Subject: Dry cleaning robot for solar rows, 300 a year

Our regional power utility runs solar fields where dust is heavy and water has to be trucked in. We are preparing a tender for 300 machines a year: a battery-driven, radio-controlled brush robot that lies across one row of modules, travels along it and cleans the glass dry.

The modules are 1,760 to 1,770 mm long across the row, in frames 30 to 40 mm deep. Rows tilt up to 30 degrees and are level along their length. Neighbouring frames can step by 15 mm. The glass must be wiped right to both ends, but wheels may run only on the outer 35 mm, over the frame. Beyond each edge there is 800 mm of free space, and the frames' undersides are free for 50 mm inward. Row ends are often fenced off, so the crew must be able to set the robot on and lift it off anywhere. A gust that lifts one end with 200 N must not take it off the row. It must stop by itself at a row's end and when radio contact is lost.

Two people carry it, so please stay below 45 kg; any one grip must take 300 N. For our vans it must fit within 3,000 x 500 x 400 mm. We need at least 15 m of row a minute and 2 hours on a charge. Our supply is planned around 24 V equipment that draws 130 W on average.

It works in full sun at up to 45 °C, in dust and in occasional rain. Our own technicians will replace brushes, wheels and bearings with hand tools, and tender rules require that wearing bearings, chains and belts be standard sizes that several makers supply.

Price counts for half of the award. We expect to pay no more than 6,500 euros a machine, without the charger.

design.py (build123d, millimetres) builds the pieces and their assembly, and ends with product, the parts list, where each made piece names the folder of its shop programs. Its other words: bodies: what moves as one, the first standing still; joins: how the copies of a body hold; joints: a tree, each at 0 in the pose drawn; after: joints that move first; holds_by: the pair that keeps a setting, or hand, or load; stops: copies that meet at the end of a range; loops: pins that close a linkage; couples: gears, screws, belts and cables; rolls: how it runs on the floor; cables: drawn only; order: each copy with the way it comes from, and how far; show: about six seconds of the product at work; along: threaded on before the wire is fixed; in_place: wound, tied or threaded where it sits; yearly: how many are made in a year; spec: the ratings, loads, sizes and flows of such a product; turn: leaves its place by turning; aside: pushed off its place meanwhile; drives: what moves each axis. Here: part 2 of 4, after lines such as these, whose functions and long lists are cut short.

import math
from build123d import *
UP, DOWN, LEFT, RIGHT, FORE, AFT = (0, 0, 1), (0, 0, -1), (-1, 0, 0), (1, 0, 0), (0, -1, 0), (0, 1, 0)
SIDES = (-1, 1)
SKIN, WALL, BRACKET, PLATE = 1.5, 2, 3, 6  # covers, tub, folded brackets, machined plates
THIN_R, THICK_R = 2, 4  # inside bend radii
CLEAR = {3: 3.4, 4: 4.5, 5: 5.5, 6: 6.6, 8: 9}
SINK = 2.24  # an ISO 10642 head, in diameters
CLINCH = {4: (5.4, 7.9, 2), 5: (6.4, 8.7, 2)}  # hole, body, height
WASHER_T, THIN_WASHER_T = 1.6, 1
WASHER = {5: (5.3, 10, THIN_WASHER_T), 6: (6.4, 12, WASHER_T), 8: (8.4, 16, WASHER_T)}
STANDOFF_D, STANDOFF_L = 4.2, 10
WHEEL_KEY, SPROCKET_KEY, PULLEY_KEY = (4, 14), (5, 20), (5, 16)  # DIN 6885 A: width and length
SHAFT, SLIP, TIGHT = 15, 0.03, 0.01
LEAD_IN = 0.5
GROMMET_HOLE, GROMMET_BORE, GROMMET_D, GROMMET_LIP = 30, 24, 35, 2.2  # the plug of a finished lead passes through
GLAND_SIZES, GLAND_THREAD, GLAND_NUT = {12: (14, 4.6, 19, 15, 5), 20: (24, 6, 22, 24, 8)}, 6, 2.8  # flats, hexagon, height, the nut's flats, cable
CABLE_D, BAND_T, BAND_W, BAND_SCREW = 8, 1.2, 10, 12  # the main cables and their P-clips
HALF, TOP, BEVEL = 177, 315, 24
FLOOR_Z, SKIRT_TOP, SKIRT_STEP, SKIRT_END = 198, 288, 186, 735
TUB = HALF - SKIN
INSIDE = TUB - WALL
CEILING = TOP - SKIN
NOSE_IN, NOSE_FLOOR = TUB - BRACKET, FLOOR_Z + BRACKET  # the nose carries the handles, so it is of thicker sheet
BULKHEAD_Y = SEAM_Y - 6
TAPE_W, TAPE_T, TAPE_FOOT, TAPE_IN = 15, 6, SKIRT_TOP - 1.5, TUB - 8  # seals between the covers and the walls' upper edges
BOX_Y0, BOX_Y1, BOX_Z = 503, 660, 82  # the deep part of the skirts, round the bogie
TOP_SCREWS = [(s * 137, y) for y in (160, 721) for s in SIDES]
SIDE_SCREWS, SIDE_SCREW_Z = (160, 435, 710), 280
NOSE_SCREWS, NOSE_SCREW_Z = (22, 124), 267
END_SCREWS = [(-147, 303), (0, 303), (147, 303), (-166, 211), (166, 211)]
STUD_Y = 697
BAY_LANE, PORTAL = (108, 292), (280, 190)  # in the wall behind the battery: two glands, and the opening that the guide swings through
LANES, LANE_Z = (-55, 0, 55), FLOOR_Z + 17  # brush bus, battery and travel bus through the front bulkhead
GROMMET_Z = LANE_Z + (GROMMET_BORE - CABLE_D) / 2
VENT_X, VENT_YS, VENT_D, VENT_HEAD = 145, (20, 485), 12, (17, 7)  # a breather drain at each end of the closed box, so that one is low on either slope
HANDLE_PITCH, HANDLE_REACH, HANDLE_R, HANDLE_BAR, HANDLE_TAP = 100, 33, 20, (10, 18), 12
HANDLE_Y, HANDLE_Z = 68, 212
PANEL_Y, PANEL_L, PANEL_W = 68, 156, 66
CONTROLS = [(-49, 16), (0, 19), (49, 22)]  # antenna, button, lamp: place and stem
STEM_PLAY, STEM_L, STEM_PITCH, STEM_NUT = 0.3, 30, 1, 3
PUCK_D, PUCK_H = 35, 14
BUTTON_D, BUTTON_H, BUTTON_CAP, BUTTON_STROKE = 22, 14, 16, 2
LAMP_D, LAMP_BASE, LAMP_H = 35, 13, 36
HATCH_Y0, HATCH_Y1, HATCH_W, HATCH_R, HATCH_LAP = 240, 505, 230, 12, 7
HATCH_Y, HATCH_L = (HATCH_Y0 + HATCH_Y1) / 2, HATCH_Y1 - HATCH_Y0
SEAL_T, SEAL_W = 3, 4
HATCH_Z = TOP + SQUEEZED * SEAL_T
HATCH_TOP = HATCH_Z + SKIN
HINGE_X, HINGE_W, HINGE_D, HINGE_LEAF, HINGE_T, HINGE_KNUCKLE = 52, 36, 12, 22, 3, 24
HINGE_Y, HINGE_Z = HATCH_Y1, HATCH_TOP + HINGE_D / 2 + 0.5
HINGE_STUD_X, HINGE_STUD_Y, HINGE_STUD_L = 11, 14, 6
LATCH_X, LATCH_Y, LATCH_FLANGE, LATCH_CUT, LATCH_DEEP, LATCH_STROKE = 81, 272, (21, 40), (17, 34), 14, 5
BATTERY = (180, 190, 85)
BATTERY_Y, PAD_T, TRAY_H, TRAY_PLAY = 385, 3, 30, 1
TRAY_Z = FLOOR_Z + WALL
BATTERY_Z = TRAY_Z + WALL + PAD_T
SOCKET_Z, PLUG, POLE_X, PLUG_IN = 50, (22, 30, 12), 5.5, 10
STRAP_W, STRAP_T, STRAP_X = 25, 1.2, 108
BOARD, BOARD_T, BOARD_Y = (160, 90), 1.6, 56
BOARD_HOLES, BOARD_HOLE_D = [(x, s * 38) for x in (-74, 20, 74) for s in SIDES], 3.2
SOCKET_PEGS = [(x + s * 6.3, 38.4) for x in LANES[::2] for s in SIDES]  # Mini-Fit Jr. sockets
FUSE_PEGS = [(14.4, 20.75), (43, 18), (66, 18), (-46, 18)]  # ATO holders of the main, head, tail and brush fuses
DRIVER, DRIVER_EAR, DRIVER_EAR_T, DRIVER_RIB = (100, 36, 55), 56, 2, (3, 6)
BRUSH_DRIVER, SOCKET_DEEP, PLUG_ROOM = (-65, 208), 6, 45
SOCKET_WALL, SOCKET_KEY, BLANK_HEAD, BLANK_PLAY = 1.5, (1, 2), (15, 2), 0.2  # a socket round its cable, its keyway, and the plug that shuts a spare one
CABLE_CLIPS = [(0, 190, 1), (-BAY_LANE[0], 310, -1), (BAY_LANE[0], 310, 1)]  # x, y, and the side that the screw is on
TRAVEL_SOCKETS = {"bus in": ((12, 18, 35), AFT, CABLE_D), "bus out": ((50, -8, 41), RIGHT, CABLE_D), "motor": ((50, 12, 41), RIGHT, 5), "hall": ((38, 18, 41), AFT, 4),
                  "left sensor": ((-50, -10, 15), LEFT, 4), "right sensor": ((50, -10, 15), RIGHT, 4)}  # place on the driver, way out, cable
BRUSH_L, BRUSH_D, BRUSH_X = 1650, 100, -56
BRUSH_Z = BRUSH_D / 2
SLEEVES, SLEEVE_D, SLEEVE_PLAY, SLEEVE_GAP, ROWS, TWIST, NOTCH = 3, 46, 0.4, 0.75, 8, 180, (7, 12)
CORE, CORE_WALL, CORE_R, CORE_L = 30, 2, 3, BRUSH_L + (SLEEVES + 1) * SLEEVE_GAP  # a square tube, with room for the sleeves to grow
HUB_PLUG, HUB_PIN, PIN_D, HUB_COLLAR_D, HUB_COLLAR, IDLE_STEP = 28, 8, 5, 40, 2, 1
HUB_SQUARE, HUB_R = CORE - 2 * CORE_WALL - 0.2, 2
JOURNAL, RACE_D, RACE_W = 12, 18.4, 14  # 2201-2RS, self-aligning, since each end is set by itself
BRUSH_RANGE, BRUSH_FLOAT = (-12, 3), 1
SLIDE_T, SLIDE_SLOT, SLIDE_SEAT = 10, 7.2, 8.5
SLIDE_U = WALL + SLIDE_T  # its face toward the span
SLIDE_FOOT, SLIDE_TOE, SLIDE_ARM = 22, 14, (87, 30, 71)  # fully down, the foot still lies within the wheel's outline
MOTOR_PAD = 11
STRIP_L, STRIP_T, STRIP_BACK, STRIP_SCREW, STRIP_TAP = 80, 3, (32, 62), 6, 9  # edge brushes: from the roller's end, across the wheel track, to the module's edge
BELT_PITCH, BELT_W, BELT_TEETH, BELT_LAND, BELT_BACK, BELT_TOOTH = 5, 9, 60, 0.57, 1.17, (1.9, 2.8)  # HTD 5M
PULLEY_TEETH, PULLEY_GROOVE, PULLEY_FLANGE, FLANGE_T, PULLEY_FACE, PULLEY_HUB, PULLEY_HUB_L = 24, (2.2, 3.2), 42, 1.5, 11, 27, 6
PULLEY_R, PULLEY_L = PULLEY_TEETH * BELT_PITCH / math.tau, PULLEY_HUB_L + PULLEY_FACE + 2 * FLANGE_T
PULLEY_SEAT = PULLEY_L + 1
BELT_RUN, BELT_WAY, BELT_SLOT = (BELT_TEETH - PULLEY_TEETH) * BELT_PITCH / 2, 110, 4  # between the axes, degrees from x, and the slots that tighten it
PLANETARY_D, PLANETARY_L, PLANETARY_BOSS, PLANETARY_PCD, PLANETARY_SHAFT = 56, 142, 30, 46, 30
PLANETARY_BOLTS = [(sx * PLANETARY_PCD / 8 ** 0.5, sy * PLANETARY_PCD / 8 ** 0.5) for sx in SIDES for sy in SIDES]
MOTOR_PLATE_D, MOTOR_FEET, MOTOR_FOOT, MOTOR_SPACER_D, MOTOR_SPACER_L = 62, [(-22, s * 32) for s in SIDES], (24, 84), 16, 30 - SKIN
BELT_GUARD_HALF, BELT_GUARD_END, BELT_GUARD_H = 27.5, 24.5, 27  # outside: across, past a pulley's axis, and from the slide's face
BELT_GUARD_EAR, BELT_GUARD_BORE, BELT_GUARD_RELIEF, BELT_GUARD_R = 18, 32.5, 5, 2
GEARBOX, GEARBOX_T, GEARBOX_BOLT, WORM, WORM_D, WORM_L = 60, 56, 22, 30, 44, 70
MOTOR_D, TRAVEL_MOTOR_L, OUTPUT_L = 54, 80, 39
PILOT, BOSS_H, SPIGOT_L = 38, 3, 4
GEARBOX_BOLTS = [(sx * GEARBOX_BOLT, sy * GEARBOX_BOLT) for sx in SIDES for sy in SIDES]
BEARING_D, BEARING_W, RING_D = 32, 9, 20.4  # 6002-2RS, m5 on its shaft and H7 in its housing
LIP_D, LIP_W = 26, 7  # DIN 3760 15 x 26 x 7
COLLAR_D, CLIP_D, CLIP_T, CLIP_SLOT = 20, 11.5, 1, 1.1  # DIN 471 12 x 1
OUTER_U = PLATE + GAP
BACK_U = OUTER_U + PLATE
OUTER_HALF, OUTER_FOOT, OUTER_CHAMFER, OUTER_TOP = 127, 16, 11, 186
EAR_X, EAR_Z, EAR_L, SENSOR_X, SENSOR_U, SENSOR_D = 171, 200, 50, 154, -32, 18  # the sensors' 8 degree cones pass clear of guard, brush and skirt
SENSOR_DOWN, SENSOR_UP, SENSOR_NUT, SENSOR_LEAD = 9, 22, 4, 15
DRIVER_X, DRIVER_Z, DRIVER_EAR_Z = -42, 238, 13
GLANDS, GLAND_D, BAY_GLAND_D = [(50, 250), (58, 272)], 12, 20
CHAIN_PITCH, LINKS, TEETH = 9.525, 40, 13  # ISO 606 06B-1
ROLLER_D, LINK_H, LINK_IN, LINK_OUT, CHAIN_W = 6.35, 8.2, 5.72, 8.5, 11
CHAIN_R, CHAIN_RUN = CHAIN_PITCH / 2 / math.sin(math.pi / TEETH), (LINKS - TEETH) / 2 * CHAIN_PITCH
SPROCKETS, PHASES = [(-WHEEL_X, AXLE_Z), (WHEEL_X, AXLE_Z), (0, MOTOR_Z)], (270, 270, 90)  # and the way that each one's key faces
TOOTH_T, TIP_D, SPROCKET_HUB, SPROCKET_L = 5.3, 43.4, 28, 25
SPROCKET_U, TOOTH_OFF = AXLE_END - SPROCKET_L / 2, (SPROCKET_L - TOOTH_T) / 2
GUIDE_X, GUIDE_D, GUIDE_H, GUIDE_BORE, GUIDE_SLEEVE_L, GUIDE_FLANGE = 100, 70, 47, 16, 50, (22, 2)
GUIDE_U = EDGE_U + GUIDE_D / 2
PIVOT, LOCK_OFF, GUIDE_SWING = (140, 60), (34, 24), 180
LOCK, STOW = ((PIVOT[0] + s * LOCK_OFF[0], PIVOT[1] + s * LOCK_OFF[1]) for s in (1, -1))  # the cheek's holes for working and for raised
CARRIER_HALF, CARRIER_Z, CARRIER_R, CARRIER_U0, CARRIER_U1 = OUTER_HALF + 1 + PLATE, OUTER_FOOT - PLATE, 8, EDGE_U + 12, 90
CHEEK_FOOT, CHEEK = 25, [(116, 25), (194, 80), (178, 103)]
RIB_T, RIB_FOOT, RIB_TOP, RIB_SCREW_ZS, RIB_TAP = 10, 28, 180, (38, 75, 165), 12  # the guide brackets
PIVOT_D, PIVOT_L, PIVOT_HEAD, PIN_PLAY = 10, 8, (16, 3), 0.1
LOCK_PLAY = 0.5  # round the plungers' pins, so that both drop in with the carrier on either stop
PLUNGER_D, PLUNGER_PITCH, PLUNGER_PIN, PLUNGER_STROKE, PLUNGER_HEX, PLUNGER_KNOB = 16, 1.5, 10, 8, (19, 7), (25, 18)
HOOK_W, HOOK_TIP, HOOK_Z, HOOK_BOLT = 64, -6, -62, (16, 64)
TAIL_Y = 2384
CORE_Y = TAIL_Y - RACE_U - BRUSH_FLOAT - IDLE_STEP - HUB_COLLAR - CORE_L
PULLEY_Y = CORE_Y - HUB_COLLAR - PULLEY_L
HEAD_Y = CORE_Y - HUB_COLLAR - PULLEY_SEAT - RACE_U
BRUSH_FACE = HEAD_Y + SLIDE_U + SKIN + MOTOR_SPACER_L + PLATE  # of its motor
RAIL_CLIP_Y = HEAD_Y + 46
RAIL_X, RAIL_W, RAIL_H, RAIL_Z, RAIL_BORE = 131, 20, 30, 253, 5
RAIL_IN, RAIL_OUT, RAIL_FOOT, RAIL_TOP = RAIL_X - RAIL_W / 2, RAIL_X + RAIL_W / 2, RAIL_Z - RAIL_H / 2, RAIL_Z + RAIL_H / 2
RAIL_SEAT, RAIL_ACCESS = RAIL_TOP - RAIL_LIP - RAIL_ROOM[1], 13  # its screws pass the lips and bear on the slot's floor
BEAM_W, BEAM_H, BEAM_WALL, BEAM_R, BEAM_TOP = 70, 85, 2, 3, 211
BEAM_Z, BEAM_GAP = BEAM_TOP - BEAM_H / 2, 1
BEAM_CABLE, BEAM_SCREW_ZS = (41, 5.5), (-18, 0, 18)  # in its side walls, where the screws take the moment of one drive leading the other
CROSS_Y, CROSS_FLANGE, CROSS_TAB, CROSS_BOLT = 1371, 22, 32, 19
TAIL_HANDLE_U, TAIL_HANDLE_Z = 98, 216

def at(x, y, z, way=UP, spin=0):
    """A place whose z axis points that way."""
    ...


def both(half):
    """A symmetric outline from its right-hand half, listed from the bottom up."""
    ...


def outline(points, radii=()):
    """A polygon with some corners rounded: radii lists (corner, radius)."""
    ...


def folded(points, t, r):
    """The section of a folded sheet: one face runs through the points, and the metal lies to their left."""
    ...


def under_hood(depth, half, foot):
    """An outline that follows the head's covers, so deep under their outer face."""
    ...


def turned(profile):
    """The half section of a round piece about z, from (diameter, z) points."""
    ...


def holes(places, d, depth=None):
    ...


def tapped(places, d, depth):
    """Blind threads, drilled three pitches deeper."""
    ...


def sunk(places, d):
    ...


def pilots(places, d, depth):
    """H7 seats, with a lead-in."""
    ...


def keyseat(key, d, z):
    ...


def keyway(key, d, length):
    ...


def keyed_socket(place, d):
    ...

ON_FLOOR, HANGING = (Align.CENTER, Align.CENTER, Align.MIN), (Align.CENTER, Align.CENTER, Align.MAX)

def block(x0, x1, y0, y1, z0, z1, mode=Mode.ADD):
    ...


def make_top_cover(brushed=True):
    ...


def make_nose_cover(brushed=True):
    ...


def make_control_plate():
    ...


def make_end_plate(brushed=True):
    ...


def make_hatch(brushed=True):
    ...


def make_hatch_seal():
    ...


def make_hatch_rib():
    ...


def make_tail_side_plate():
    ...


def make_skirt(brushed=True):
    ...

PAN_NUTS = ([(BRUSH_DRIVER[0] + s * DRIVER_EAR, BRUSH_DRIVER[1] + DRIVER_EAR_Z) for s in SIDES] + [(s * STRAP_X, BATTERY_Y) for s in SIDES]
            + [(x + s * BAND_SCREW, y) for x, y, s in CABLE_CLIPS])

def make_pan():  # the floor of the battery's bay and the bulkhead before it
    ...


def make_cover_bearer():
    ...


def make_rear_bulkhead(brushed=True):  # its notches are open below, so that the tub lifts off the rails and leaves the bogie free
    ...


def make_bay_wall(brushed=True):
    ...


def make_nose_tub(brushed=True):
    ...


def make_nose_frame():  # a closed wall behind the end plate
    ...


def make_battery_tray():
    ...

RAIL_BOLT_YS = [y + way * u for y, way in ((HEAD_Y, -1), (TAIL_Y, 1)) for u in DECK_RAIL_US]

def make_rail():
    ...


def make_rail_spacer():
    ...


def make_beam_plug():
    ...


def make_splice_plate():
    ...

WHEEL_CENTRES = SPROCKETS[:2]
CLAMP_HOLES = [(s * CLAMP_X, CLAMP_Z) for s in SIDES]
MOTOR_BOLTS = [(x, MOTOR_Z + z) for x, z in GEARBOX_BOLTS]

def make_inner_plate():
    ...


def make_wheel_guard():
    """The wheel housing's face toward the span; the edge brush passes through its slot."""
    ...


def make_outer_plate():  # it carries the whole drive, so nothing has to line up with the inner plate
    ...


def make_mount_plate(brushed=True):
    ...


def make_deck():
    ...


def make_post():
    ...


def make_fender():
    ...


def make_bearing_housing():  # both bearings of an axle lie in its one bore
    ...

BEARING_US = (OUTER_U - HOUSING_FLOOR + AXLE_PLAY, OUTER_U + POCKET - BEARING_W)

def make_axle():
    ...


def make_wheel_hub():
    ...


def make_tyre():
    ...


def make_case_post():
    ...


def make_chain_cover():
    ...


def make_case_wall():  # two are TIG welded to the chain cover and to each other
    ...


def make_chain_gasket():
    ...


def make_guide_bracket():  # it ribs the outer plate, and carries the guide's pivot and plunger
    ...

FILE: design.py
def make_guide_carrier():  # at work it stops against the outer plate's foot
    top = CHEEK[-1][1]
    edge = [(CARRIER_U0, CARRIER_Z), (CARRIER_U1, CARRIER_Z), (CARRIER_U1, CHEEK_FOOT), *CHEEK, (CARRIER_U0, CHEEK_FOOT + 10)]
    with BuildPart() as carrier:
        extrude(Plane.XZ * folded([(-CARRIER_HALF, top), (-CARRIER_HALF, CARRIER_Z), (CARRIER_HALF, CARRIER_Z), (CARRIER_HALF, top)], PLATE, CARRIER_R), amount=CHEEK[1][0], dir=AFT)
        extrude(Plane.YZ * outline(edge, [(corner, 10) for corner in CHEEK]), amount=CARRIER_HALF, both=True, mode=Mode.INTERSECT)
        holes([at(0, *PIVOT, RIGHT)], PIVOT_D + PIN_PLAY)
        holes([at(0, *hole, RIGHT) for hole in (LOCK, STOW)], PLUNGER_PIN + LOCK_PLAY)
        holes([at(s * GUIDE_X, GUIDE_U, CARRIER_Z) for s in SIDES], CLEAR[8])
        holes([at(s * HOOK_BOLT[0], HOOK_BOLT[1], CARRIER_Z) for s in SIDES], CLEAR[5])
    return carrier.part


def make_hook():  # at work it reaches 21 to 36 under the module's frame
    with BuildPart() as hook:
        extrude(Plane.YZ * folded([(CARRIER_U1, CARRIER_Z), (CARRIER_U0, CARRIER_Z), (CARRIER_U0, HOOK_Z), (HOOK_TIP, HOOK_Z)], BRACKET, THICK_R), amount=HOOK_W / 2, both=True)
        fillet(hook.edges().filter_by(Axis.Z).group_by(Axis.Y)[0], HOOK_W / 2 - 4)
        holes([at(s * HOOK_BOLT[0], HOOK_BOLT[1], CARRIER_Z) for s in SIDES], CLEAR[5])
    return hook.part


# ---------------------------------------------------------------- brush

SLIDE_SLOTS = [(x - BRUSH_X, z - BRUSH_Z - sum(BRUSH_RANGE) / 2) for x, z in CLAMP_HOLES]
SLIDE_SIDE = -BRUSH_X - STRIP_T  # the edge brush is screwed to it
SLIDE_TAPS = [tuple(Vector(BELT_RUN + along, -across).rotate(Axis.Z, BELT_WAY))[:2] for along, across in MOTOR_FEET]  # left and right


def slide(back, face, way):
    """About the brush's axis, seen from the nose. back: the corners of its outline on the left; the bearing's pocket is in that face."""
    end, low, high = SLIDE_ARM
    edge = [(-SLIDE_FOOT / 2, -SLIDE_FOOT), (SLIDE_SIDE, -SLIDE_TOE), (SLIDE_SIDE, low), (end, low), (end, high), *back]
    extrude(outline(edge, [(edge[0], SLIDE_FOOT), *[(corner, 3) for corner in edge[1:]]]), amount=SLIDE_T)
    with BuildSketch(mode=Mode.PRIVATE) as slots, Locations(*SLIDE_SLOTS):
        SlotOverall(BRUSH_RANGE[1] - BRUSH_RANGE[0] + 6, SLIDE_SLOT, rotation=90)
    extrude(slots.sketch, amount=SLIDE_T, mode=Mode.SUBTRACT)
    holes([at(0, 0, face, way)], LIP_D)
    pilots([at(0, 0, face, way)], BEARING_D + TIGHT, SLIDE_SEAT)
    tapped([at(SLIDE_SIDE, s * STRIP_SCREW, SLIDE_T / 2, RIGHT) for s in SIDES], 4, STRIP_TAP)


def make_brush_slide():  # at the head: it carries the motor too
    (x0, y0), (x1, y1) = ((round(x), round(y)) for x, y in SLIDE_TAPS)
    with BuildPart() as plate:
        slide([(x1 + MOTOR_PAD, SLIDE_ARM[2]), (x1 + MOTOR_PAD, y1 + MOTOR_PAD), (x1 - MOTOR_PAD, y1 + MOTOR_PAD), (x0 - MOTOR_PAD, y0 + MOTOR_PAD - 3), (x0 - MOTOR_PAD, y0 - MOTOR_PAD + 3),
               (-SLIDE_FOOT - 6, SLIDE_FOOT - 6)], 0, DOWN)
        holes([at(x, y, 0) for x, y in SLIDE_TAPS], 6)
    return plate.part


def make_tail_slide():
    with BuildPart() as plate:
        slide([(SLIDE_FOOT, SLIDE_ARM[2]), (-SLIDE_FOOT - 6, SLIDE_FOOT - 6)], SLIDE_T, UP)
    return plate.part


def make_motor_plate():  # about the motor's axis, with the belt along x
    with BuildPart() as plate:
        with BuildSketch():
            Circle(MOTOR_PLATE_D / 2)
            with Locations((MOTOR_FEET[0][0], 0)):
                RectangleRounded(*MOTOR_FOOT, 5)
            with Locations(*MOTOR_FEET):
                SlotCenterToCenter(BELT_SLOT, CLEAR[6], mode=Mode.SUBTRACT)
            Circle(PLANETARY_BOSS / 2 + 0.2, mode=Mode.SUBTRACT)
        extrude(amount=PLATE)
        sunk([at(x, y, 0, DOWN) for x, y in PLANETARY_BOLTS], 5)
    return plate.part


def make_motor_spacer():
    with BuildPart() as spacer:
        Cylinder(MOTOR_SPACER_D / 2, MOTOR_SPACER_L, align=ON_FLOOR)
        Hole(CLEAR[6] / 2)
    return spacer.part


def make_belt_guard():  # a tray round belt and pulleys, about the brush's axis; the motor's spacers clamp its ears to the slide
    x0, x1, half, high = -BELT_GUARD_END, BELT_RUN + BELT_SLOT / 2 + BELT_GUARD_END, BELT_GUARD_HALF, BELT_GUARD_H
    ear_x, ear_y = BELT_RUN + MOTOR_FEET[1][0], MOTOR_FEET[1][1]
    with BuildPart() as guard:
        extrude(Plane.YZ.offset((x0 + x1) / 2) * folded([(-half, high), (-half, 0), (half, 0), (half, high)], SKIN, THIN_R), amount=(x1 - x0) / 2 - BELT_GUARD_RELIEF, both=True)
        extrude(Plane.XZ * folded([(x0, high), (x0, 0), (x1, 0), (x1, high)], SKIN, THIN_R), amount=half - BELT_GUARD_RELIEF, both=True)
        with BuildSketch(), Locations(*[(ear_x, s * half) for s in SIDES]):
            Rectangle(BELT_GUARD_EAR, 2 * BELT_GUARD_RELIEF)
            with GridLocations(BELT_GUARD_EAR + SKIN, 0, 2, 1):
                SlotOverall(2 * BELT_GUARD_RELIEF, SKIN, rotation=90)
        extrude(amount=high, mode=Mode.SUBTRACT)
        fillet(guard.edges().group_by(Axis.Z)[-1].filter_by(lambda edge: abs(edge.length - SKIN) < 0.01), BELT_GUARD_R)
        with BuildSketch(), Locations((ear_x, 0)):
            SlotCenterToCenter(2 * ear_y, BELT_GUARD_EAR, rotation=90)
        extrude(amount=SKIN)
        holes([at(0, 0, SKIN)], BELT_GUARD_BORE)
        holes([at(ear_x, s * ear_y, SKIN) for s in SIDES], CLEAR[6])
    return guard.part


def make_brush_core():
    with BuildPart() as core:
        with BuildSketch():
            RectangleRounded(CORE, CORE, CORE_R)
            RectangleRounded(CORE - 2 * CORE_WALL, CORE - 2 * CORE_WALL, CORE_R - CORE_WALL, mode=Mode.SUBTRACT)
        extrude(amount=CORE_L)
        holes([at(0, 0, z, AFT) for z in (HUB_PIN, CORE_L - HUB_PIN)], PIN_D)
    return core.part


def hub_shaft(seat, length):
    """A brush hub's half section from the journal's end up to the collar, which holds the sleeves on."""
    step, journal = -HUB_COLLAR - length, JOURNAL + TIGHT
    return [(0, step - RACE_W), (journal - 2 * LEAD_IN, step - RACE_W), (journal, step - RACE_W + LEAD_IN), (journal, step), (seat, step), (seat, -HUB_COLLAR), (HUB_COLLAR_D, -HUB_COLLAR), (HUB_COLLAR_D, 0)]


DRIVE_SHAFT, IDLE_SHAFT = hub_shaft(SHAFT - SLIP, PULLEY_SEAT), hub_shaft(SHAFT + 1, IDLE_STEP)
PULLEY_KEY_Z = -HUB_COLLAR - PULLEY_SEAT / 2


def make_hub(shaft, keyed=False):
    with BuildPart() as hub:
        with BuildSketch():
            RectangleRounded(HUB_SQUARE, HUB_SQUARE, HUB_R)
        extrude(amount=HUB_PLUG)
        chamfer(hub.edges().group_by(Axis.Z)[-1], 2 * LEAD_IN)
        revolve(turned([*shaft, (0, 0)]))
        holes([at(0, 0, HUB_PIN, AFT)], PIN_D)
        if keyed:
            keyseat(PULLEY_KEY, SHAFT, PULLEY_KEY_Z)
    return hub.part


def make_drive_hub():
    return make_hub(DRIVE_SHAFT, True)


def make_idle_hub():  # with its pin driven out it pulls off, and worn sleeves slide off after it
    return make_hub(IDLE_SHAFT)


def make_controller_board():
    with BuildPart() as board:
        Box(*BOARD, BOARD_T, align=ON_FLOOR)
        holes([at(x, y, BOARD_T) for x, y in BOARD_HOLES], BOARD_HOLE_D)
        holes([at(x, y, BOARD_T) for x, y in SOCKET_PEGS], 3)
        holes([at(x, y, BOARD_T) for x, y in FUSE_PEGS], 2.4)
    return board.part


# ---------------------------------------------------------------- bought units

def make_bristle_sleeve():  # the notches in its ends leave the hubs' pins open
    length = BRUSH_L / SLEEVES
    with BuildSketch() as section:
        Circle(SLEEVE_D / 2)
        with PolarLocations(0, ROWS, 180 / ROWS):
            Polygon((SLEEVE_D / 2 - 3, -2.5), (BRUSH_D / 2, -6), (BRUSH_D / 2, 6), (SLEEVE_D / 2 - 3, 2.5), align=None)
        Circle(BRUSH_D / 2, mode=Mode.INTERSECT)
    with BuildPart() as sleeve:
        add(Solid.extrude_linear_with_rotation(section.face(), (0, 0, 0), (0, 0, length), TWIST))
        with BuildSketch():
            RectangleRounded(CORE + SLEEVE_PLAY, CORE + SLEEVE_PLAY, CORE_R)
        extrude(amount=length, mode=Mode.SUBTRACT)
        with Locations((0, 0, 0), (0, 0, length)):
            Box(NOTCH[0], SLEEVE_D + 2, 2 * NOTCH[1], mode=Mode.SUBTRACT)
    return sleeve.part


def make_edge_brush():
    low, high = STRIP_BACK
    with BuildPart() as strip:
        block(-STRIP_T, 0, -STRIP_L / 2, STRIP_L / 2, low, high)
        block(0.5 - STRIP_T, -0.5, -STRIP_L / 2, STRIP_L / 2, 0, low)  # bristles
        holes([at(0, 0, BRUSH_Z + s * STRIP_SCREW, RIGHT) for s in SIDES], CLEAR[4])
    return strip.part


def make_brush_motor():  # its output face is z = 0
    with BuildPart() as case:
        Cylinder(PLANETARY_D / 2, PLANETARY_L, align=ON_FLOOR)
        fillet(case.edges().group_by(Axis.Z)[-1], 3)
        Cylinder(PLANETARY_BOSS / 2, BOSS_H, align=HANGING)
        chamfer(case.edges().group_by(Axis.Z)[0], LEAD_IN)
        holes([at(x, y, 0, DOWN) for x, y in PLANETARY_BOLTS], 5, 10)
        holes([at(0, 0, 0, DOWN)], SHAFT + 0.1, PLANETARY_SHAFT)
        keyed_socket(at(0, 0, PLANETARY_L), CABLE_D)
    return case.part


def make_brush_motor_shaft():
    with BuildPart() as shaft:
        Cylinder((SHAFT - SLIP) / 2, 2 * PLANETARY_SHAFT - 0.1)
        chamfer(shaft.edges().group_by(Axis.Z)[0], LEAD_IN)
        keyseat(PULLEY_KEY, SHAFT, CORE_Y + PULLEY_KEY_Z - BRUSH_FACE)
    return shaft.part


def make_pulley():
    tip = PULLEY_R - BELT_LAND
    with BuildPart() as pulley:
        with BuildSketch(Plane.XY.offset(PULLEY_HUB_L + FLANGE_T)):
            Circle(tip)
            with PolarLocations(tip, PULLEY_TEETH):
                SlotOverall(2 * PULLEY_GROOVE[0], PULLEY_GROOVE[1], mode=Mode.SUBTRACT)
        extrude(amount=PULLEY_FACE)
        with Locations((0, 0, PULLEY_HUB_L), (0, 0, PULLEY_L - FLANGE_T)):
            Cylinder(PULLEY_FLANGE / 2, FLANGE_T, align=ON_FLOOR)
        Cylinder(PULLEY_HUB / 2, PULLEY_HUB_L, align=ON_FLOOR)
        Hole(SHAFT / 2)
        keyway(PULLEY_KEY, SHAFT, PULLEY_L)
        holes([at(0, PULLEY_HUB / 2, PULLEY_HUB_L / 2, AFT)], 4, PULLEY_HUB / 2)
    return pulley.part


def make_belt():  # the brush's pulley is about z, and the motor's lies along x
    land, wrap = PULLEY_R - BELT_LAND, PULLEY_TEETH // 2
    half = [Rot(0, 0, 90 + 180 * k / wrap) * Pos(land, 0) for k in range(wrap)] + [Location((x, -land), 90) for x in range(0, round(BELT_RUN), BELT_PITCH)]
    with BuildPart() as belt:
        with BuildSketch():
            with Locations((BELT_RUN / 2, 0)):
                SlotCenterToCenter(BELT_RUN, 2 * (PULLEY_R + BELT_BACK))
                SlotCenterToCenter(BELT_RUN, 2 * land, mode=Mode.SUBTRACT)
            with Locations(*half, *[Location((BELT_RUN, 0), 180) * tooth for tooth in half]), Locations((-BELT_TOOTH[0] / 2 + 0.6, 0)):
                SlotOverall(BELT_TOOTH[0] + 1.2, BELT_TOOTH[1])
        extrude(amount=BELT_W / 2, both=True)
    return belt.part


def make_travel_motor():
    """The output face is z = 0; the motor lies along -x."""
    axis = at(0, WORM, -GEARBOX_T / 2, LEFT)
    with BuildPart() as case:
        with BuildSketch():
            RectangleRounded(GEARBOX, GEARBOX, 5)
        extrude(amount=-GEARBOX_T)
        with Locations(axis):
            Cylinder(WORM_D / 2, WORM_L)
        with Locations(axis * Pos(0, 0, WORM_L / 2)):
            Cylinder(MOTOR_D / 2, TRAVEL_MOTOR_L, align=ON_FLOOR)
        fillet(case.edges().group_by(Axis.X)[0], 3)
        with Locations((0, 0, -GEARBOX_T / 2)):
            Cylinder((PILOT - SLIP) / 2, GEARBOX_T + 2 * BOSS_H)
        rims = case.edges().filter_by(GeomType.CIRCLE).group_by(Axis.Z)
        chamfer(rims[0] + rims[-1], LEAD_IN)
        holes([at(x, y, 0) for x, y in GEARBOX_BOLTS], 5, 10)
        holes([at(0, 0, 0)], SHAFT + 0.1, GEARBOX_T - 10)
    return case.part


def make_output_shaft():
    with BuildPart() as shaft:
        with Locations((0, 0, OUTPUT_L)):
            Cylinder((SHAFT - SLIP) / 2, OUTPUT_L + GEARBOX_T - 10.05, align=HANGING)
        chamfer(shaft.edges().group_by(Axis.Z)[-1], LEAD_IN)
        keyseat(SPROCKET_KEY, SHAFT, SPROCKET_U - OUTER_U)
    return shaft.part


def make_sprocket(rows):  # rows: the ends of its hub that have teeth
    with BuildPart() as sprocket:
        with BuildSketch(*[Plane.XY.offset(s * TOOTH_OFF) for s in rows]):
            Circle(TIP_D / 2)
            with PolarLocations(CHAIN_R + 2, TEETH):
                SlotCenterToCenter(4, ROLLER_D + 0.1, mode=Mode.SUBTRACT)
            with PolarLocations(CHAIN_R, TEETH):
                Polygon((-1.3, -2.9), (3, -5), (3, 5), (-1.3, 2.9), align=None, mode=Mode.SUBTRACT)
        extrude(amount=TOOTH_T / 2, both=True)
        Cylinder(SPROCKET_HUB / 2, SPROCKET_L)
        Hole(SHAFT / 2)
        keyway(SPROCKET_KEY, SHAFT, SPROCKET_L)
        holes([at(0, SPROCKET_HUB / 2, 0, AFT)], 5, SPROCKET_HUB / 2)
    return sprocket.part


def chain_pins():
    """Half round the motor's sprocket and down to the right-hand wheel's; the way back is the same, turned round."""
    motor, wheel = Vector(*SPROCKETS[2]), Vector(*SPROCKETS[1])
    run, turn, wrap = (wheel - motor).normalized(), 360 / TEETH, TEETH / 2
    entry = run.rotate(Axis.Z, 90) * CHAIN_R
    first = (PHASES[2] - math.degrees(math.atan2(entry.Y, entry.X))) / turn % 1
    half = [motor + entry.rotate(Axis.Z, min(s, wrap) * turn) + run * max(s - wrap, 0) * CHAIN_PITCH for s in (first + k for k in range(LINKS // 2))]
    return half + [motor + wheel - pin for pin in half]


CHAIN_PINS = chain_pins()


def make_chain():
    links = [Location((a + b) / 2, (0, 0, math.degrees(math.atan2(b.Y - a.Y, b.X - a.X)))) for a, b in zip(CHAIN_PINS, CHAIN_PINS[1:] + CHAIN_PINS[:1])]
    with BuildPart() as chain:
        with BuildSketch(), Locations(*CHAIN_PINS):
            Circle(ROLLER_D / 2)
        extrude(amount=CHAIN_W / 2 - 0.5, both=True)
        for first, inside, outside in ((0, LINK_IN, LINK_OUT), (1, LINK_OUT + 0.2, CHAIN_W)):
            with BuildSketch(Plane.XY.offset(inside / 2), Plane.XY.offset(-outside / 2)), Locations(*links[first::2]):
                SlotCenterToCenter(CHAIN_PITCH, LINK_H)
            extrude(amount=(outside - inside) / 2)
    return chain.part


def make_guide_roller():
    with BuildPart() as roller:
        with BuildSketch(Plane.XY.offset(1)):
            Circle(GUIDE_D / 2)
            with PolarLocations(GUIDE_D / 2 + 0.3, 16):
                Circle(1.3, mode=Mode.SUBTRACT)
        extrude(amount=GUIDE_H - 2)
        Cylinder(GUIDE_FLANGE[0] / 2, GUIDE_H, align=ON_FLOOR)
        Hole(GUIDE_BORE / 2 + 0.1)
    return roller.part


def make_guide_sleeve():
    with BuildPart() as sleeve:
        Cylinder(GUIDE_BORE / 2, GUIDE_SLEEVE_L, align=ON_FLOOR)
        Cylinder(GUIDE_FLANGE[0] / 2, GUIDE_FLANGE[1], align=ON_FLOOR)
        Hole(4.1)
    return sleeve.part


def make_pivot_screw():
    with BuildPart() as screw:
        Cylinder(4, RIB_T, align=HANGING)
        chamfer(screw.edges().group_by(Axis.Z)[0], LEAD_IN)
        Cylinder(PIVOT_D / 2, PIVOT_L, align=ON_FLOOR)
        with Locations((0, 0, PIVOT_L)):
            Cylinder(PIVOT_HEAD[0] / 2, PIVOT_HEAD[1], align=ON_FLOOR)
        with BuildSketch(Plane.XY.offset(PIVOT_L + PIVOT_HEAD[1])):
            RegularPolygon(2.5, 6, major_radius=False)
        extrude(amount=-PIVOT_HEAD[1], mode=Mode.SUBTRACT)
    return screw.part


def make_plunger_body():
    with BuildPart() as body:
        Cylinder(PLUNGER_D / 2, RIB_T, align=HANGING)
        chamfer(body.edges().group_by(Axis.Z)[0], LEAD_IN)
        with BuildSketch():
            RegularPolygon(PLUNGER_HEX[0] / 2, 6, major_radius=False)
        extrude(amount=PLUNGER_HEX[1])
        Hole(PLUNGER_PIN / 2 + SLIP)
    return body.part


def make_plunger_pin():
    with BuildPart() as pin, Locations((0, 0, PLUNGER_HEX[1] + 0.3)):
        Cylinder(PLUNGER_KNOB[0] / 2, PLUNGER_KNOB[1], align=ON_FLOOR)
        fillet(pin.edges(), 3)
        Cylinder(PLUNGER_PIN / 2, PLUNGER_HEX[1] + 0.3 + RIB_T + PLUNGER_STROKE, align=HANGING)
        chamfer(pin.edges().group_by(Axis.Z)[0], LEAD_IN)
    return pin.part


def make_handle():
    half = HANDLE_PITCH / 2
    with BuildPart() as handle:
        with BuildLine(Plane.XZ) as bow:
            FilletPolyline((-half, 0), (-half, HANDLE_REACH), (half, HANDLE_REACH), (half, 0), radius=HANDLE_R)
        with BuildSketch(), Locations((-half, 0)):
            RectangleRounded(*HANDLE_BAR, 4)
        sweep(path=bow.line)
        holes([at(s * half, 0, 0) for s in SIDES], 5, HANDLE_TAP)
    return handle.part


def make_hinge_leaf(fixed):
    """About the pin, along x. The fixed leaf lies on the cover and carries the pin; the other lies on the hatch."""
    way, seat = (1, TOP - HINGE_Z) if fixed else (-1, HATCH_TOP - HINGE_Z)
    knuckle = HINGE_KNUCKLE / 2
    with BuildPart() as leaf:
        with BuildSketch(Plane.XY.offset(seat)), Locations((0, way * (HINGE_LEAF + HINGE_D / 2 + 0.5) / 2)):
            RectangleRounded(HINGE_W, HINGE_LEAF - HINGE_D / 2 - 0.5, 2)
        extrude(amount=HINGE_T)
        for x0, x1 in ((-HINGE_W / 2, -knuckle - 0.1), (knuckle + 0.1, HINGE_W / 2)) if fixed else ((-knuckle, knuckle),):
            with BuildSketch(Plane.YZ.offset(x0)):
                Circle(HINGE_D / 2)
                Polygon(*[(0, 0), (way * 1, -5), (way * 11, seat), (way * 11, seat + HINGE_T), (way * 4, 4)][::way], align=None)
            extrude(amount=x1 - x0)
        with Locations(at(0, 0, 0, RIGHT)):
            Cylinder(2, HINGE_W, mode=Mode.ADD if fixed else Mode.SUBTRACT)
        with Locations(*[(s * HINGE_STUD_X, way * HINGE_STUD_Y, seat) for s in SIDES]):
            Cylinder(1.5, HINGE_STUD_L, align=HANGING)
    return leaf.part


BOLT_TOP = CEILING - HATCH_TOP - 0.05  # the latch's bolt lies under the cover's rim
BOLT_TIP = HATCH_Y0 + HATCH_LAP - LATCH_Y - LATCH_STROKE + 1.5


def make_latch_body():
    x, y = LATCH_CUT[0] / 2 - 0.1, LATCH_CUT[1] / 2 - 0.1
    with BuildPart() as body:
        with BuildSketch():
            RectangleRounded(*LATCH_FLANGE, 3)
        extrude(amount=2)
        block(-x, x, -y, y, -LATCH_DEEP, 0)
        extrude(Plane.XZ * outline(both([(x, -SKIN - 4), (x + 0.6, -SKIN)])), amount=8, both=True)  # snap barbs
        block(-6.1, 6.1, -13, 13, 2.4 - LATCH_DEEP, 2, Mode.SUBTRACT)
        block(-6.1, 6.1, -y, 0, 2.4 - LATCH_DEEP, BOLT_TOP + 0.1, Mode.SUBTRACT)
        with Locations((0, -y, 2)):
            Cylinder(1.5, 0.6, align=ON_FLOOR)  # rivet head
    return body.part


def make_latch_bolt():
    foot, back = 2.5 - LATCH_DEEP, 13 - LATCH_STROKE
    with BuildPart() as bolt:
        extrude(Plane.YZ * outline([(BOLT_TIP, BOLT_TOP - 1), (BOLT_TIP + 6, foot), (back, foot), (back, 2.5), (0, 2.5), (-3, -2), (-13, -2), (-13, BOLT_TOP), (BOLT_TIP, BOLT_TOP)]), amount=6, both=True)
        block(-4.5, 4.5, 1.5, back - 1, 2, 2.5, Mode.SUBTRACT)  # thumb pad
    return bolt.part


def make_antenna():
    with BuildPart() as puck:
        Cylinder(PUCK_D / 2, PUCK_H, align=ON_FLOOR)
        fillet(puck.edges().group_by(Axis.Z)[-1], 1.5)
        Cylinder(CONTROLS[0][1] / 2, STEM_L, align=HANGING)
    return puck.part


def make_lamp_base():
    with BuildPart() as base:
        Cylinder(LAMP_D / 2, LAMP_BASE, align=ON_FLOOR)
        Cylinder(CONTROLS[2][1] / 2, STEM_L, align=HANGING)
    return base.part


def make_lamp_dome():
    with BuildPart() as dome:
        with Locations((0, 0, LAMP_BASE)):
            Cylinder(LAMP_D / 2, LAMP_H - LAMP_BASE, align=ON_FLOOR)
        fillet(dome.edges().group_by(Axis.Z)[-1], LAMP_D / 2 - 1)
    return dome.part


def make_button_body():
    with BuildPart() as body:
        Cylinder(BUTTON_D / 2, BUTTON_H, align=ON_FLOOR)
        chamfer(body.edges().group_by(Axis.Z)[-1], 1)
        Cylinder(CONTROLS[1][1] / 2, STEM_L, align=HANGING)
        holes([at(0, 0, BUTTON_H)], BUTTON_CAP + 0.2, 10 + BUTTON_STROKE)
    return body.part


def make_button_cap():
    with BuildPart() as cap:
        with Locations((0, 0, BUTTON_H)):
            Cylinder(BUTTON_CAP / 2, 10, align=HANGING)
        revolve(turned([(BUTTON_CAP - 5, BUTTON_H - 0.5), (BUTTON_CAP - 2, BUTTON_H - 0.5), (BUTTON_CAP - 2, BUTTON_H), (BUTTON_CAP - 5, BUTTON_H)]), mode=Mode.SUBTRACT)  # light ring
    return cap.part


def make_battery():
    with BuildPart() as battery:
        Box(*BATTERY, align=ON_FLOOR)
        fillet(battery.edges().filter_by(Axis.Z), 8)
        chamfer(battery.edges().group_by(Axis.Z)[-1], 2)
        with Locations(*[(0, s * 60, BATTERY[2]) for s in SIDES]):
            Box(90, 22, 24, mode=Mode.SUBTRACT)  # grips
        with Locations((0, -BATTERY[1] / 2, SOCKET_Z)):
            Box(PLUG[0] - 4, 2 * PLUG_IN, PLUG[2] - 3, mode=Mode.SUBTRACT)  # XT90 socket
    return battery.part


def make_battery_plug():
    with BuildPart() as plug:
        Box(*PLUG, align=(Align.CENTER, Align.MAX, Align.CENTER))
        Box(PLUG[0] - 4 + 4 * TIGHT, PLUG_IN - 1, PLUG[2] - 3, align=(Align.CENTER, Align.MIN, Align.CENTER))
        holes([at(s * POLE_X, 0, 0, AFT) for s in SIDES], 4.5)
    return plug.part

def make_strap():
    x, top = BATTERY[0] / 2 + TRAY_PLAY + WALL + STRAP_T + 0.2, BATTERY_Z + BATTERY[2] + STRAP_T - TRAY_Z
    with BuildPart() as strap:
        extrude(Plane.XZ * folded(both([(STRAP_X + 10, STRAP_T), (x, STRAP_T), (x, top)]), STRAP_T, 2), amount=STRAP_W / 2, both=True)
        block(-25, 25, -STRAP_W / 2 - 3, STRAP_W / 2 + 3, top - STRAP_T, top + 8)  # buckle
        holes([at(s * STRAP_X, 0, 0) for s in SIDES], CLEAR[4])
    return strap.part


def make_driver(sockets):
    with BuildPart() as driver:
        Box(*DRIVER, align=ON_FLOOR)
        with Locations((0, DRIVER_EAR_Z, 0)):
            Box(2 * DRIVER_EAR + 10, 10, DRIVER_EAR_T, align=ON_FLOOR)
        with Locations(*[(s * (DRIVER[0] - DRIVER_RIB[0]) / 2, (DRIVER[1] + DRIVER_RIB[1]) / 2, 0) for s in SIDES]):
            Box(*DRIVER_RIB, DRIVER[2], align=ON_FLOOR)  # its end plates stand up as ribs
        with Locations((0, 0, DRIVER[2])):
            Box(DRIVER[0] - 6, DRIVER[1] - 6, 1, mode=Mode.SUBTRACT)  # lid
        holes([at(s * DRIVER_EAR, DRIVER_EAR_Z, 0) for s in SIDES], CLEAR[4])
        for point, way, d in sockets.values():
            keyed_socket(at(*point, way), d)
    return driver.part


def make_blanking_plug():  # the bus ends at the tail's driver, whose spare socket is live and faces up
    r, deep = CABLE_D / 2 + SOCKET_WALL, SOCKET_DEEP - 1
    with BuildPart() as plug:
        Cylinder(BLANK_HEAD[0] / 2, BLANK_HEAD[1], align=ON_FLOOR)
        Cylinder(r + 2 * TIGHT, deep, align=HANGING)
        chamfer(plug.edges().group_by(Axis.Z)[0] + plug.edges().group_by(Axis.Z)[-1], LEAD_IN)
        Box(r + SOCKET_KEY[0] - BLANK_PLAY, SOCKET_KEY[1] - BLANK_PLAY, deep, align=(Align.MIN, Align.CENTER, Align.MAX))
    return plug.part


def make_sensor():
    with BuildPart() as sensor:
        with Locations((0, 0, -SENSOR_DOWN)):
            Cylinder(SENSOR_D / 2, SENSOR_DOWN + SENSOR_UP, align=ON_FLOOR)
        chamfer(sensor.edges().group_by(Axis.Z)[-1], 2)
        with BuildSketch():
            RegularPolygon(12, 6, major_radius=False)
        extrude(amount=SENSOR_NUT)
    return sensor.part


def make_gland(d):
    flats, hexagon, high, _, bore = GLAND_SIZES[d]
    with BuildPart() as gland:
        with BuildSketch():
            RegularPolygon(flats / 2, 6, major_radius=False)
        extrude(amount=hexagon)
        Cylinder(flats / 2, high, align=ON_FLOOR)
        fillet(gland.edges().group_by(Axis.Z)[-1], 3)
        Cylinder(d / 2, GLAND_THREAD, align=HANGING)
        Hole(bore / 2)
    return gland.part


def make_vent():
    with BuildPart() as vent:
        with BuildSketch():
            RegularPolygon(VENT_HEAD[0] / 2, 6, major_radius=False)
        extrude(amount=VENT_HEAD[1])
        Cylinder(VENT_D / 2, GLAND_THREAD, align=HANGING)
        holes([at(0, 0, -GLAND_THREAD, DOWN)], VENT_D / 2, GLAND_THREAD + 2)  # down to its filter
    return vent.part


def make_grommet():
    with BuildPart() as grommet:
        with Locations((0, 0, GROMMET_LIP / 2), (0, 0, -WALL - GROMMET_LIP / 2)):
            Cylinder(GROMMET_D / 2, GROMMET_LIP)
        fillet(grommet.edges(), 0.4 * GROMMET_LIP)
        Cylinder(GROMMET_HOLE / 2, WALL, align=HANGING)
        Hole(GROMMET_BORE / 2)
        fillet(grommet.edges().filter_by(GeomType.CIRCLE).filter_by(lambda rim: abs(rim.radius - GROMMET_BORE / 2) < 0.01), 0.2 * GROMMET_LIP)
    return grommet.part


def make_cable_clip():
    loop = CABLE_D / 2 + BAND_T
    with BuildPart() as clip:
        with BuildSketch(Plane.XZ):
            Rectangle(BAND_SCREW + BAND_W / 2, 2 * BAND_T, align=(Align.MIN, Align.MIN))
            with Locations((0, loop)):
                Circle(loop)
                Circle(CABLE_D / 2, mode=Mode.SUBTRACT)
        extrude(amount=BAND_W / 2, both=True)
        holes([at(BAND_SCREW, 0, 0)], 4.4)
    return clip.part


def lining(length):
    """A layer of tape on the inside of the head's covers."""
    outer, inner = under_hood(SKIN, TUB, TAPE_FOOT), under_hood(SKIN + TAPE_T, TUB, 0)
    extrude(Plane.XZ * outline(outer, [(corner, THIN_R) for corner in outer[1:-1]]), amount=length, dir=AFT)
    extrude(Plane.XZ * outline(inner), amount=length, dir=AFT, mode=Mode.SUBTRACT)


def make_cover_tape():  # over a cross wall
    with BuildPart() as tape:
        lining(TAPE_W)
    return tape.part


def make_side_tape(length):  # along a cover's corner, where the side wall's edge presses it up against the bevel
    with BuildPart() as tape:
        lining(length)
        block(-HALF, TAPE_IN, 0, length, 0, TOP, Mode.SUBTRACT)
    return tape.part


# ---------------------------------------------------------------- standard parts

def make_ring(bore, outside, t):
    with BuildPart() as ring:
        Cylinder(outside / 2, t, align=ON_FLOOR)
        Hole(bore / 2)
    return ring.part


def make_outer_ring(inner, w):
    with BuildPart() as ring:
        revolve(turned([(inner + 0.1, 0.3), (LIP_D + 1, 0.3), (LIP_D + 1, 0), (BEARING_D, 0), (BEARING_D, w), (LIP_D + 1, w), (LIP_D + 1, w - 0.3), (inner + 0.1, w - 0.3)]))
    return ring.part


def make_lip_seal():
    with BuildPart() as seal:
        revolve(turned([(SHAFT + 2, 0), (LIP_D, 0), (LIP_D, LIP_W), (LIP_D - 3, LIP_W), (LIP_D - 3, 1.5), (SHAFT + 4, 1.5), (SHAFT + 4, LIP_W - 1), (SHAFT + 1, LIP_W - 1), (SHAFT, LIP_W - 2)]))
    return seal.part


def make_circlip():
    with BuildPart() as clip:
        with BuildSketch():
            with Locations((0, 0.4)):
                Circle(CLIP_D / 2 + 1.4)
            with Locations((0, -CLIP_D / 2 - 0.5)):
                RectangleRounded(10, 5, 1.5)
            Circle(CLIP_D / 2, mode=Mode.SUBTRACT)
            Rectangle(3.3, CLIP_D, align=(Align.CENTER, Align.MAX), mode=Mode.SUBTRACT)
        extrude(amount=CLIP_T)
    return clip.part


def make_key(width, length):
    with BuildPart() as key:
        with BuildSketch():
            SlotOverall(length, width)
        extrude(amount=width)
    return key.part


def make_screw(kind, d, length):
    """ISO 4762 socket, ISO 7380 button, ISO 10642 countersunk, ISO 7045 pan or ISO 4026 set screw."""
    button = {4: 7.6, 5: 9.5, 6: 10.5, 8: 14}.get(d, 0)
    cap = {4: 7, 5: 8.5, 6: 10}.get(d, 0)
    head = {"ISO4762": [(d, 0), (cap, 0), (cap, 0.9 * d), (0.9 * cap, d)],
            "ISO7380": [(d, 0), (button, 0), (button, 0.08 * d), (0.9 * button, 0.22 * d), (0.7 * button, 0.4 * d), (0.42 * button, 0.55 * d)],
            "ISO10642": [(d, (1 - SINK) * d / 2), (SINK * d, 0)],
            "ISO7045": [(d, 0), (5.6, 0), (5.6, 1.1), (3.2, 2.4)],
            "ISO4026": [(d, 0)]}[kind]
    top = head[-1][1]
    with BuildPart() as screw:
        revolve(turned([(0, -length), (0.8 * d, -length), (d, 0.1 * d - length), *head, (0, top)]))
        with BuildSketch(Plane.XY.offset(top)):
            RegularPolygon({"ISO4762": 0.39, "ISO4026": 0.25}.get(kind, 0.3) * d, 6, major_radius=False)
        extrude(amount=-0.4 * d, mode=Mode.SUBTRACT)
    return screw.part


def make_nut(d, flats, high, collar=0):
    with BuildPart() as nut:
        with BuildSketch():
            RegularPolygon(flats / 2, 6, major_radius=False)
        extrude(amount=high)
        if collar:
            Cylinder(0.45 * flats, high + collar, align=ON_FLOOR)
        Hole(d / 2)
    return nut.part


def make_panel_nut(d):
    return make_nut(d, d + 3, STEM_NUT)


def make_clinch_nut(d):
    shank, body, high = CLINCH[d]
    with BuildPart() as nut:
        revolve(turned([(d, -0.9), (shank, -0.9), (shank, 0), (body, 0), (body, high), (d, high)]))
    return nut.part


# Every screw that goes into a tapped hole or a clinch nut has a nylon locking patch; through bolts and studs have nylon-insert nuts.
# Screws and studs that pass a wall of the nose, the battery's bay or the hatch are set in sealant, which has no piece here
SCREWS = {
    "Top screw": ("ISO7380", 4, 8), "Side screw": ("ISO7380", 4, 8), "Nose screw": ("ISO7380", 4, 8), "End screw": ("ISO7380", 4, 8), "Pan screw": ("ISO7380", 4, 6),
    "Driver screw": ("ISO7380", 4, 8), "Clip screw": ("ISO7380", 4, 8), "Fender screw": ("ISO7380", 4, 10), "Tail screw": ("ISO7380", 4, 12), "Board screw": ("ISO7045", 3, 6),
    "Guard screw": ("ISO7380", 4, 8), "Edge brush screw": ("ISO7380", 4, 10), "Housing screw": ("ISO4762", 4, 10), "Hub screw": ("ISO4026", 4, 6),
    "Handle screw": ("ISO4762", 5, 12), "Splice screw": ("ISO7380", 5, 8), "Bracket screw": ("ISO4762", 5, 16), "Set screw": ("ISO4026", 5, 6),
    "Saddle screw": ("ISO7380", 5, 10), "Motor screw": ("ISO7380", 5, 16), "Saddle foot screw": ("ISO7380", 5, 12), "Hook screw": ("ISO7380", 5, 20), "Brush motor screw": ("ISO10642", 5, 14),
    "Frame screw": ("ISO10642", 6, 16), "Case screw": ("ISO10642", 6, 16), "Cover screw": ("ISO7380", 6, 12), "Mount screw": ("ISO7380", 6, 10), "Plug screw": ("ISO4762", 6, 25),
    "Beam screw": ("ISO7380", 6, 12), "Rail screw": ("ISO4762", 6, 35), "Rail end screw": ("ISO4762", 6, 16), "Side plate screw": ("ISO7380", 6, 14), "Guide bolt": ("ISO7380", 8, 70),
    "Spacer screw": ("ISO4762", 6, 45), "Slide screw": ("ISO4762", 6, 20), "Cross bolt": ("ISO4762", 6, 35), "Skirt bolt": ("ISO4762", 6, 65),
}
LOCK_NUTS = {3: (5.5, 2.4, 1.6), 5: (8, 4.7, 1.5), 6: (10, 5.2, 1.8), 8: (13, 6.8, 2.4)}  # ISO 10511: flats, height, collar

# ---------------------------------------------------------------- places

HEAD, TAIL = Location((0, HEAD_Y, 0), (0, 0, 180)), Location((0, TAIL_Y, 0))
BOGIES = (HEAD, TAIL)
SHAFTS = [end * at(x, 0, z, AFT, -phase) for end in BOGIES for (x, z), phase in zip(SPROCKETS, PHASES)]  # z is u; the keys face +x
AXLES = [place for k, place in enumerate(SHAFTS) if k % 3 < 2]
SPROCKET_PLACES = [place * at(0, 0, SPROCKET_U, UP if k % 3 else DOWN) for k, place in enumerate(SHAFTS)]  # the first wheel's has its teeth outward
HOUSINGS = [end * at(x, OUTER_U, z, FORE) for end in BOGIES for x, z in WHEEL_CENTRES]
BEARINGS = [place * Pos(0, 0, u) for place in AXLES for u in BEARING_US]
BRUSH = at(BRUSH_X, 0, BRUSH_Z, AFT, -BELT_WAY)  # z is y; x points at the motor
BRUSH_DRIVE = BRUSH * Pos(BELT_RUN, 0, 0)
DRIVE_HUB, IDLE_HUB = BRUSH * Pos(0, 0, CORE_Y), BRUSH * at(0, 0, CORE_Y + CORE_L, DOWN)
RACES = [hub * Pos(0, 0, shaft[0][1]) for hub, shaft in ((DRIVE_HUB, DRIVE_SHAFT), (IDLE_HUB, IDLE_SHAFT))]
PULLEYS = [axis * Pos(0, 0, PULLEY_Y) for axis in (BRUSH, BRUSH_DRIVE)]
MOTOR_CLAMPS = [BRUSH_DRIVE * Pos(x, y, BRUSH_FACE) for x, y in MOTOR_FEET]
SLIDE_YS = (HEAD_Y + SLIDE_U - SLIDE_T / 2, TAIL_Y - SLIDE_U + SLIDE_T / 2)
SLIDE_CLAMPS = [end * at(x, -SLIDE_U, z, FORE) for end in BOGIES for x, z in CLAMP_HOLES]
MOTOR_SCREWS = [end * at(x, BACK_U, z, AFT) for end in BOGIES for x, z in MOTOR_BOLTS]
RAISED = [end * Pos(0, *PIVOT) * Rot(GUIDE_SWING, 0, 0) * Pos(0, -PIVOT[0], -PIVOT[1]) for end in BOGIES]
GUIDES = [guide * Pos(s * GUIDE_X, GUIDE_U, CARRIER_Z - GUIDE_SLEEVE_L) for guide in RAISED for s in SIDES]  # the sleeves' flanged ends
PIVOTS = [end * at(s * OUTER_HALF, *PIVOT, (s, 0, 0)) for end in BOGIES for s in SIDES]
PLUNGERS = [end * at(s * (OUTER_HALF - RIB_T), *LOCK, (-s, 0, 0)) for end in BOGIES for s in SIDES]
BEAM_WAYS = [end * at(BEAM_W / 2, -BRACKET - BEAM_CABLE[0], BEAM_Z + BEAM_CABLE[1], RIGHT) for end in BOGIES]
RAIL_BOLTS = [at(s * RAIL_X, y, RAIL_SEAT) for y in RAIL_BOLT_YS for s in SIDES]
SIDE_BOLTS = [at(s * x, y, RAIL_Z, (s, 0, 0)) for x, y in ((TUB, STUD_Y), (RAIL_OUT, CROSS_Y + CROSS_BOLT)) for s in SIDES]
HANDLES = [at(s * x, y, z, (s, 0, 0)) for x, y, z in ((TUB, HANDLE_Y, HANDLE_Z), (RAIL_OUT + BRACKET, TAIL_Y + TAIL_HANDLE_U, TAIL_HANDLE_Z)) for s in SIDES]
CONTROL_PLACES = [Pos(x, PANEL_Y, TOP + SKIN) for x, _ in CONTROLS]
CONTROL_NUTS = [at(x, PANEL_Y, CEILING, DOWN) for x, _ in CONTROLS]
TAPE_YS = (SKIN, BULKHEAD_Y - 2, HATCH_Y1 - HATCH_LAP)  # the second lies under the seam between the covers
SIDE_TAPES = [(y + TAPE_W, after) for y, after in zip(TAPE_YS, TAPE_YS[1:])]
RAIL_CLIP = at(-RAIL_IN, RAIL_CLIP_Y, RAIL_Z, RIGHT)
ON_WASHER, ON_MOUNT, ON_PAN = Pos(0, 0, WASHER_T), at(DRIVER_X, -BRACKET, DRIVER_Z, FORE), Pos(*BRUSH_DRIVER, TRAY_Z)
SPARE_SOCKET = TAIL * ON_MOUNT * at(*TRAVEL_SOCKETS["bus in"][0], TRAVEL_SOCKETS["bus in"][1])

if __name__ == "__main__":
    screw = {name: make_screw(*size) for name, size in SCREWS.items()}
    clinch = {d: make_clinch_nut(d) for d in CLINCH}
    washer = {d: make_ring(*size) for d, size in WASHER.items()}
    lock_nut = {d: make_nut(d, *size) for d, size in LOCK_NUTS.items()}
    skirt, rail, spacer, splice, side_plate, handle = make_skirt(), make_rail(), make_rail_spacer(), make_splice_plate(), make_tail_side_plate(), make_handle()
    inner_plate, outer_plate, mount_plate, deck, post, fender, beam_plug = make_inner_plate(), make_outer_plate(), make_mount_plate(), make_deck(), make_post(), make_fender(), make_beam_plug()
    housing, outer_ring, inner_ring, lip_seal = make_bearing_housing(), make_outer_ring(RING_D, BEARING_W), make_ring(SHAFT, RING_D, BEARING_W), make_lip_seal()
    axle, wheel_hub, tyre, circlip, guard = make_axle(), make_wheel_hub(), make_tyre(), make_circlip(), make_wheel_guard()
    sprocket, motor_sprocket, chain, key = make_sprocket([-1]), make_sprocket(SIDES), make_chain(), {size: make_key(*size) for size in (WHEEL_KEY, SPROCKET_KEY, PULLEY_KEY)}
    travel_motor, output_shaft, chain_cover, gasket = make_travel_motor(), make_output_shaft(), make_chain_cover(), make_chain_gasket()
    carrier, hook, roller, guide_sleeve = make_guide_carrier(), make_hook(), make_guide_roller(), make_guide_sleeve()
    guide_bracket, pivot_screw, plunger_body, plunger_pin = make_guide_bracket(), make_pivot_screw(), make_plunger_body(), make_plunger_pin()
    sleeve, spring_pin, edge_brush, pulley, motor_spacer = make_bristle_sleeve(), make_ring(PIN_D - 2, PIN_D, CORE), make_edge_brush(), make_pulley(), make_motor_spacer()
    outer_race, inner_race, vent = make_outer_ring(RACE_D, RACE_W), make_ring(JOURNAL, RACE_D, RACE_W), make_vent()
    driver, sensor, grommet, standoff = make_driver(TRAVEL_SOCKETS), make_sensor(), make_grommet(), make_ring(3, STANDOFF_D, STANDOFF_L)
    gland, gland_nut = {d: make_gland(d) for d in GLAND_SIZES}, {d: make_nut(d, size[3], GLAND_NUT) for d, size in GLAND_SIZES.items()}
    sensor_nut, cable_clip, tape, rib, case_post, case_wall = make_nut(SENSOR_D, 24, SENSOR_NUT), make_cable_clip(), make_cover_tape(), make_hatch_rib(), make_case_post(), make_case_wall()
    nose_tape, bay_tape = (make_side_tape(y1 - y0) for y0, y1 in SIDE_TAPES)
    fixed_leaf, moving_leaf, latch_body, latch_bolt = make_hinge_leaf(True), make_hinge_leaf(False), make_latch_body(), make_latch_bolt()
    assembly = Compound(children=[
        Pos(0, 0, 0) * make_pan(),  # Pan-1
        *[Pos(x, 0, 0) * skirt for x in (-TUB, INSIDE)],  # Skirt
        Pos(0, 0, 0) * make_rear_bulkhead(),  # Rear bulkhead-1
        Pos(0, BOX_Y0, 0) * make_bay_wall(),  # Bay wall-1
        Pos(0, 0, 0) * make_cover_bearer(),  # Cover bearer-1
        Pos(0, 0, 0) * make_nose_tub(),  # Nose tub-1
        Pos(0, SKIN, 0) * make_nose_frame(),  # Nose frame-1
        Pos(0, BATTERY_Y, TRAY_Z) * make_battery_tray(),  # Battery tray-1
        *[at(x, y, CEILING - WALL, DOWN) * clinch[4] for x, y in TOP_SCREWS],  # Top nut
        *[at(s * INSIDE, y, SIDE_SCREW_Z, (-s, 0, 0)) * clinch[4] for s in SIDES for y in SIDE_SCREWS],  # Side nut
        *[at(s * NOSE_IN, y, NOSE_SCREW_Z, (-s, 0, 0)) * clinch[4] for s in SIDES for y in NOSE_SCREWS],  # Nose nut
        *[at(x, SKIN + WALL, z, AFT) * clinch[4] for x, z in END_SCREWS],  # End nut
        *[at(x, y, FLOOR_Z, DOWN) * clinch[4] for x, y in PAN_NUTS],  # Pan nut
        *[Pos(x, BOARD_Y + y, FLOOR_Z) * standoff for x, y in BOARD_HOLES],  # Standoff
        *[at(x, BULKHEAD_Y, GROMMET_Z, FORE) * grommet for x in LANES],  # Grommet
        *[place * grommet for place in BEAM_WAYS],  # Grommet
        *[at(VENT_X, y, FLOOR_Z, DOWN) * vent for y in VENT_YS],  # Vent
        *[at(VENT_X, y, z) * gland_nut[VENT_D] for y, z in zip(VENT_YS, (NOSE_FLOOR, TRAY_Z))],  # Vent nut
        *[at(s * BAY_LANE[0], BOX_Y0 + WALL, BAY_LANE[1], AFT) * gland[BAY_GLAND_D] for s in SIDES],  # Bay gland
        *[at(s * BAY_LANE[0], BOX_Y0, BAY_LANE[1], FORE) * gland_nut[BAY_GLAND_D] for s in SIDES],  # Bay gland nut
        *[at(x, y, TRAY_Z, UP, 90 - 90 * s) * cable_clip for x, y, s in CABLE_CLIPS],  # Cable clip
        RAIL_CLIP * cable_clip,  # Cable clip-4
        RAIL_CLIP * Pos(BAND_SCREW, 0, 2 * BAND_T) * screw["Clip screw"],  # Clip screw-1
        *[Pos(0, y, 0) * tape for y in TAPE_YS],  # Cover tape
        *[at(0, y, 0, UP, turn) * nose_tape for y, turn in zip(SIDE_TAPES[0], (0, 180))],  # Nose tape
        *[at(0, y, 0, UP, turn) * bay_tape for y, turn in zip(SIDE_TAPES[1], (0, 180))],  # Bay tape
        Pos(0, 0, 0) * make_top_cover(),  # Top cover-1
        Pos(0, 0, 0) * make_nose_cover(),  # Nose cover-1
        Pos(0, 0, 0) * make_end_plate(),  # End plate-1
        *[at(x, y, TOP) * screw["Top screw"] for x, y in TOP_SCREWS],  # Top screw
        *[at(s * HALF, y, SIDE_SCREW_Z, (s, 0, 0)) * screw["Side screw"] for s in SIDES for y in SIDE_SCREWS],  # Side screw
        *[at(s * HALF, y, NOSE_SCREW_Z, (s, 0, 0)) * screw["Nose screw"] for s in SIDES for y in NOSE_SCREWS],  # Nose screw
        *[at(x, 0, z, FORE) * screw["End screw"] for x, z in END_SCREWS],  # End screw
        Pos(0, PANEL_Y, TOP) * make_control_plate(),  # Control plate-1
        CONTROL_PLACES[0] * make_antenna(),  # Antenna-1
        CONTROL_PLACES[1] * make_button_body(),  # Power button-1
        CONTROL_PLACES[1] * make_button_cap(),  # Button cap-1
        CONTROL_PLACES[2] * make_lamp_base(),  # Lamp base-1
        CONTROL_PLACES[2] * make_lamp_dome(),  # Lamp dome-1
        CONTROL_NUTS[0] * make_panel_nut(CONTROLS[0][1]),  # Antenna nut-1
        CONTROL_NUTS[1] * make_panel_nut(CONTROLS[1][1]),  # Button nut-1
        CONTROL_NUTS[2] * make_panel_nut(CONTROLS[2][1]),  # Lamp nut-1
        Pos(0, HATCH_Y, HATCH_Z) * make_hatch(),  # Hatch-1
        Pos(0, HATCH_Y, HATCH_Z - SEAL_T) * make_hatch_seal(),  # Hatch seal-1
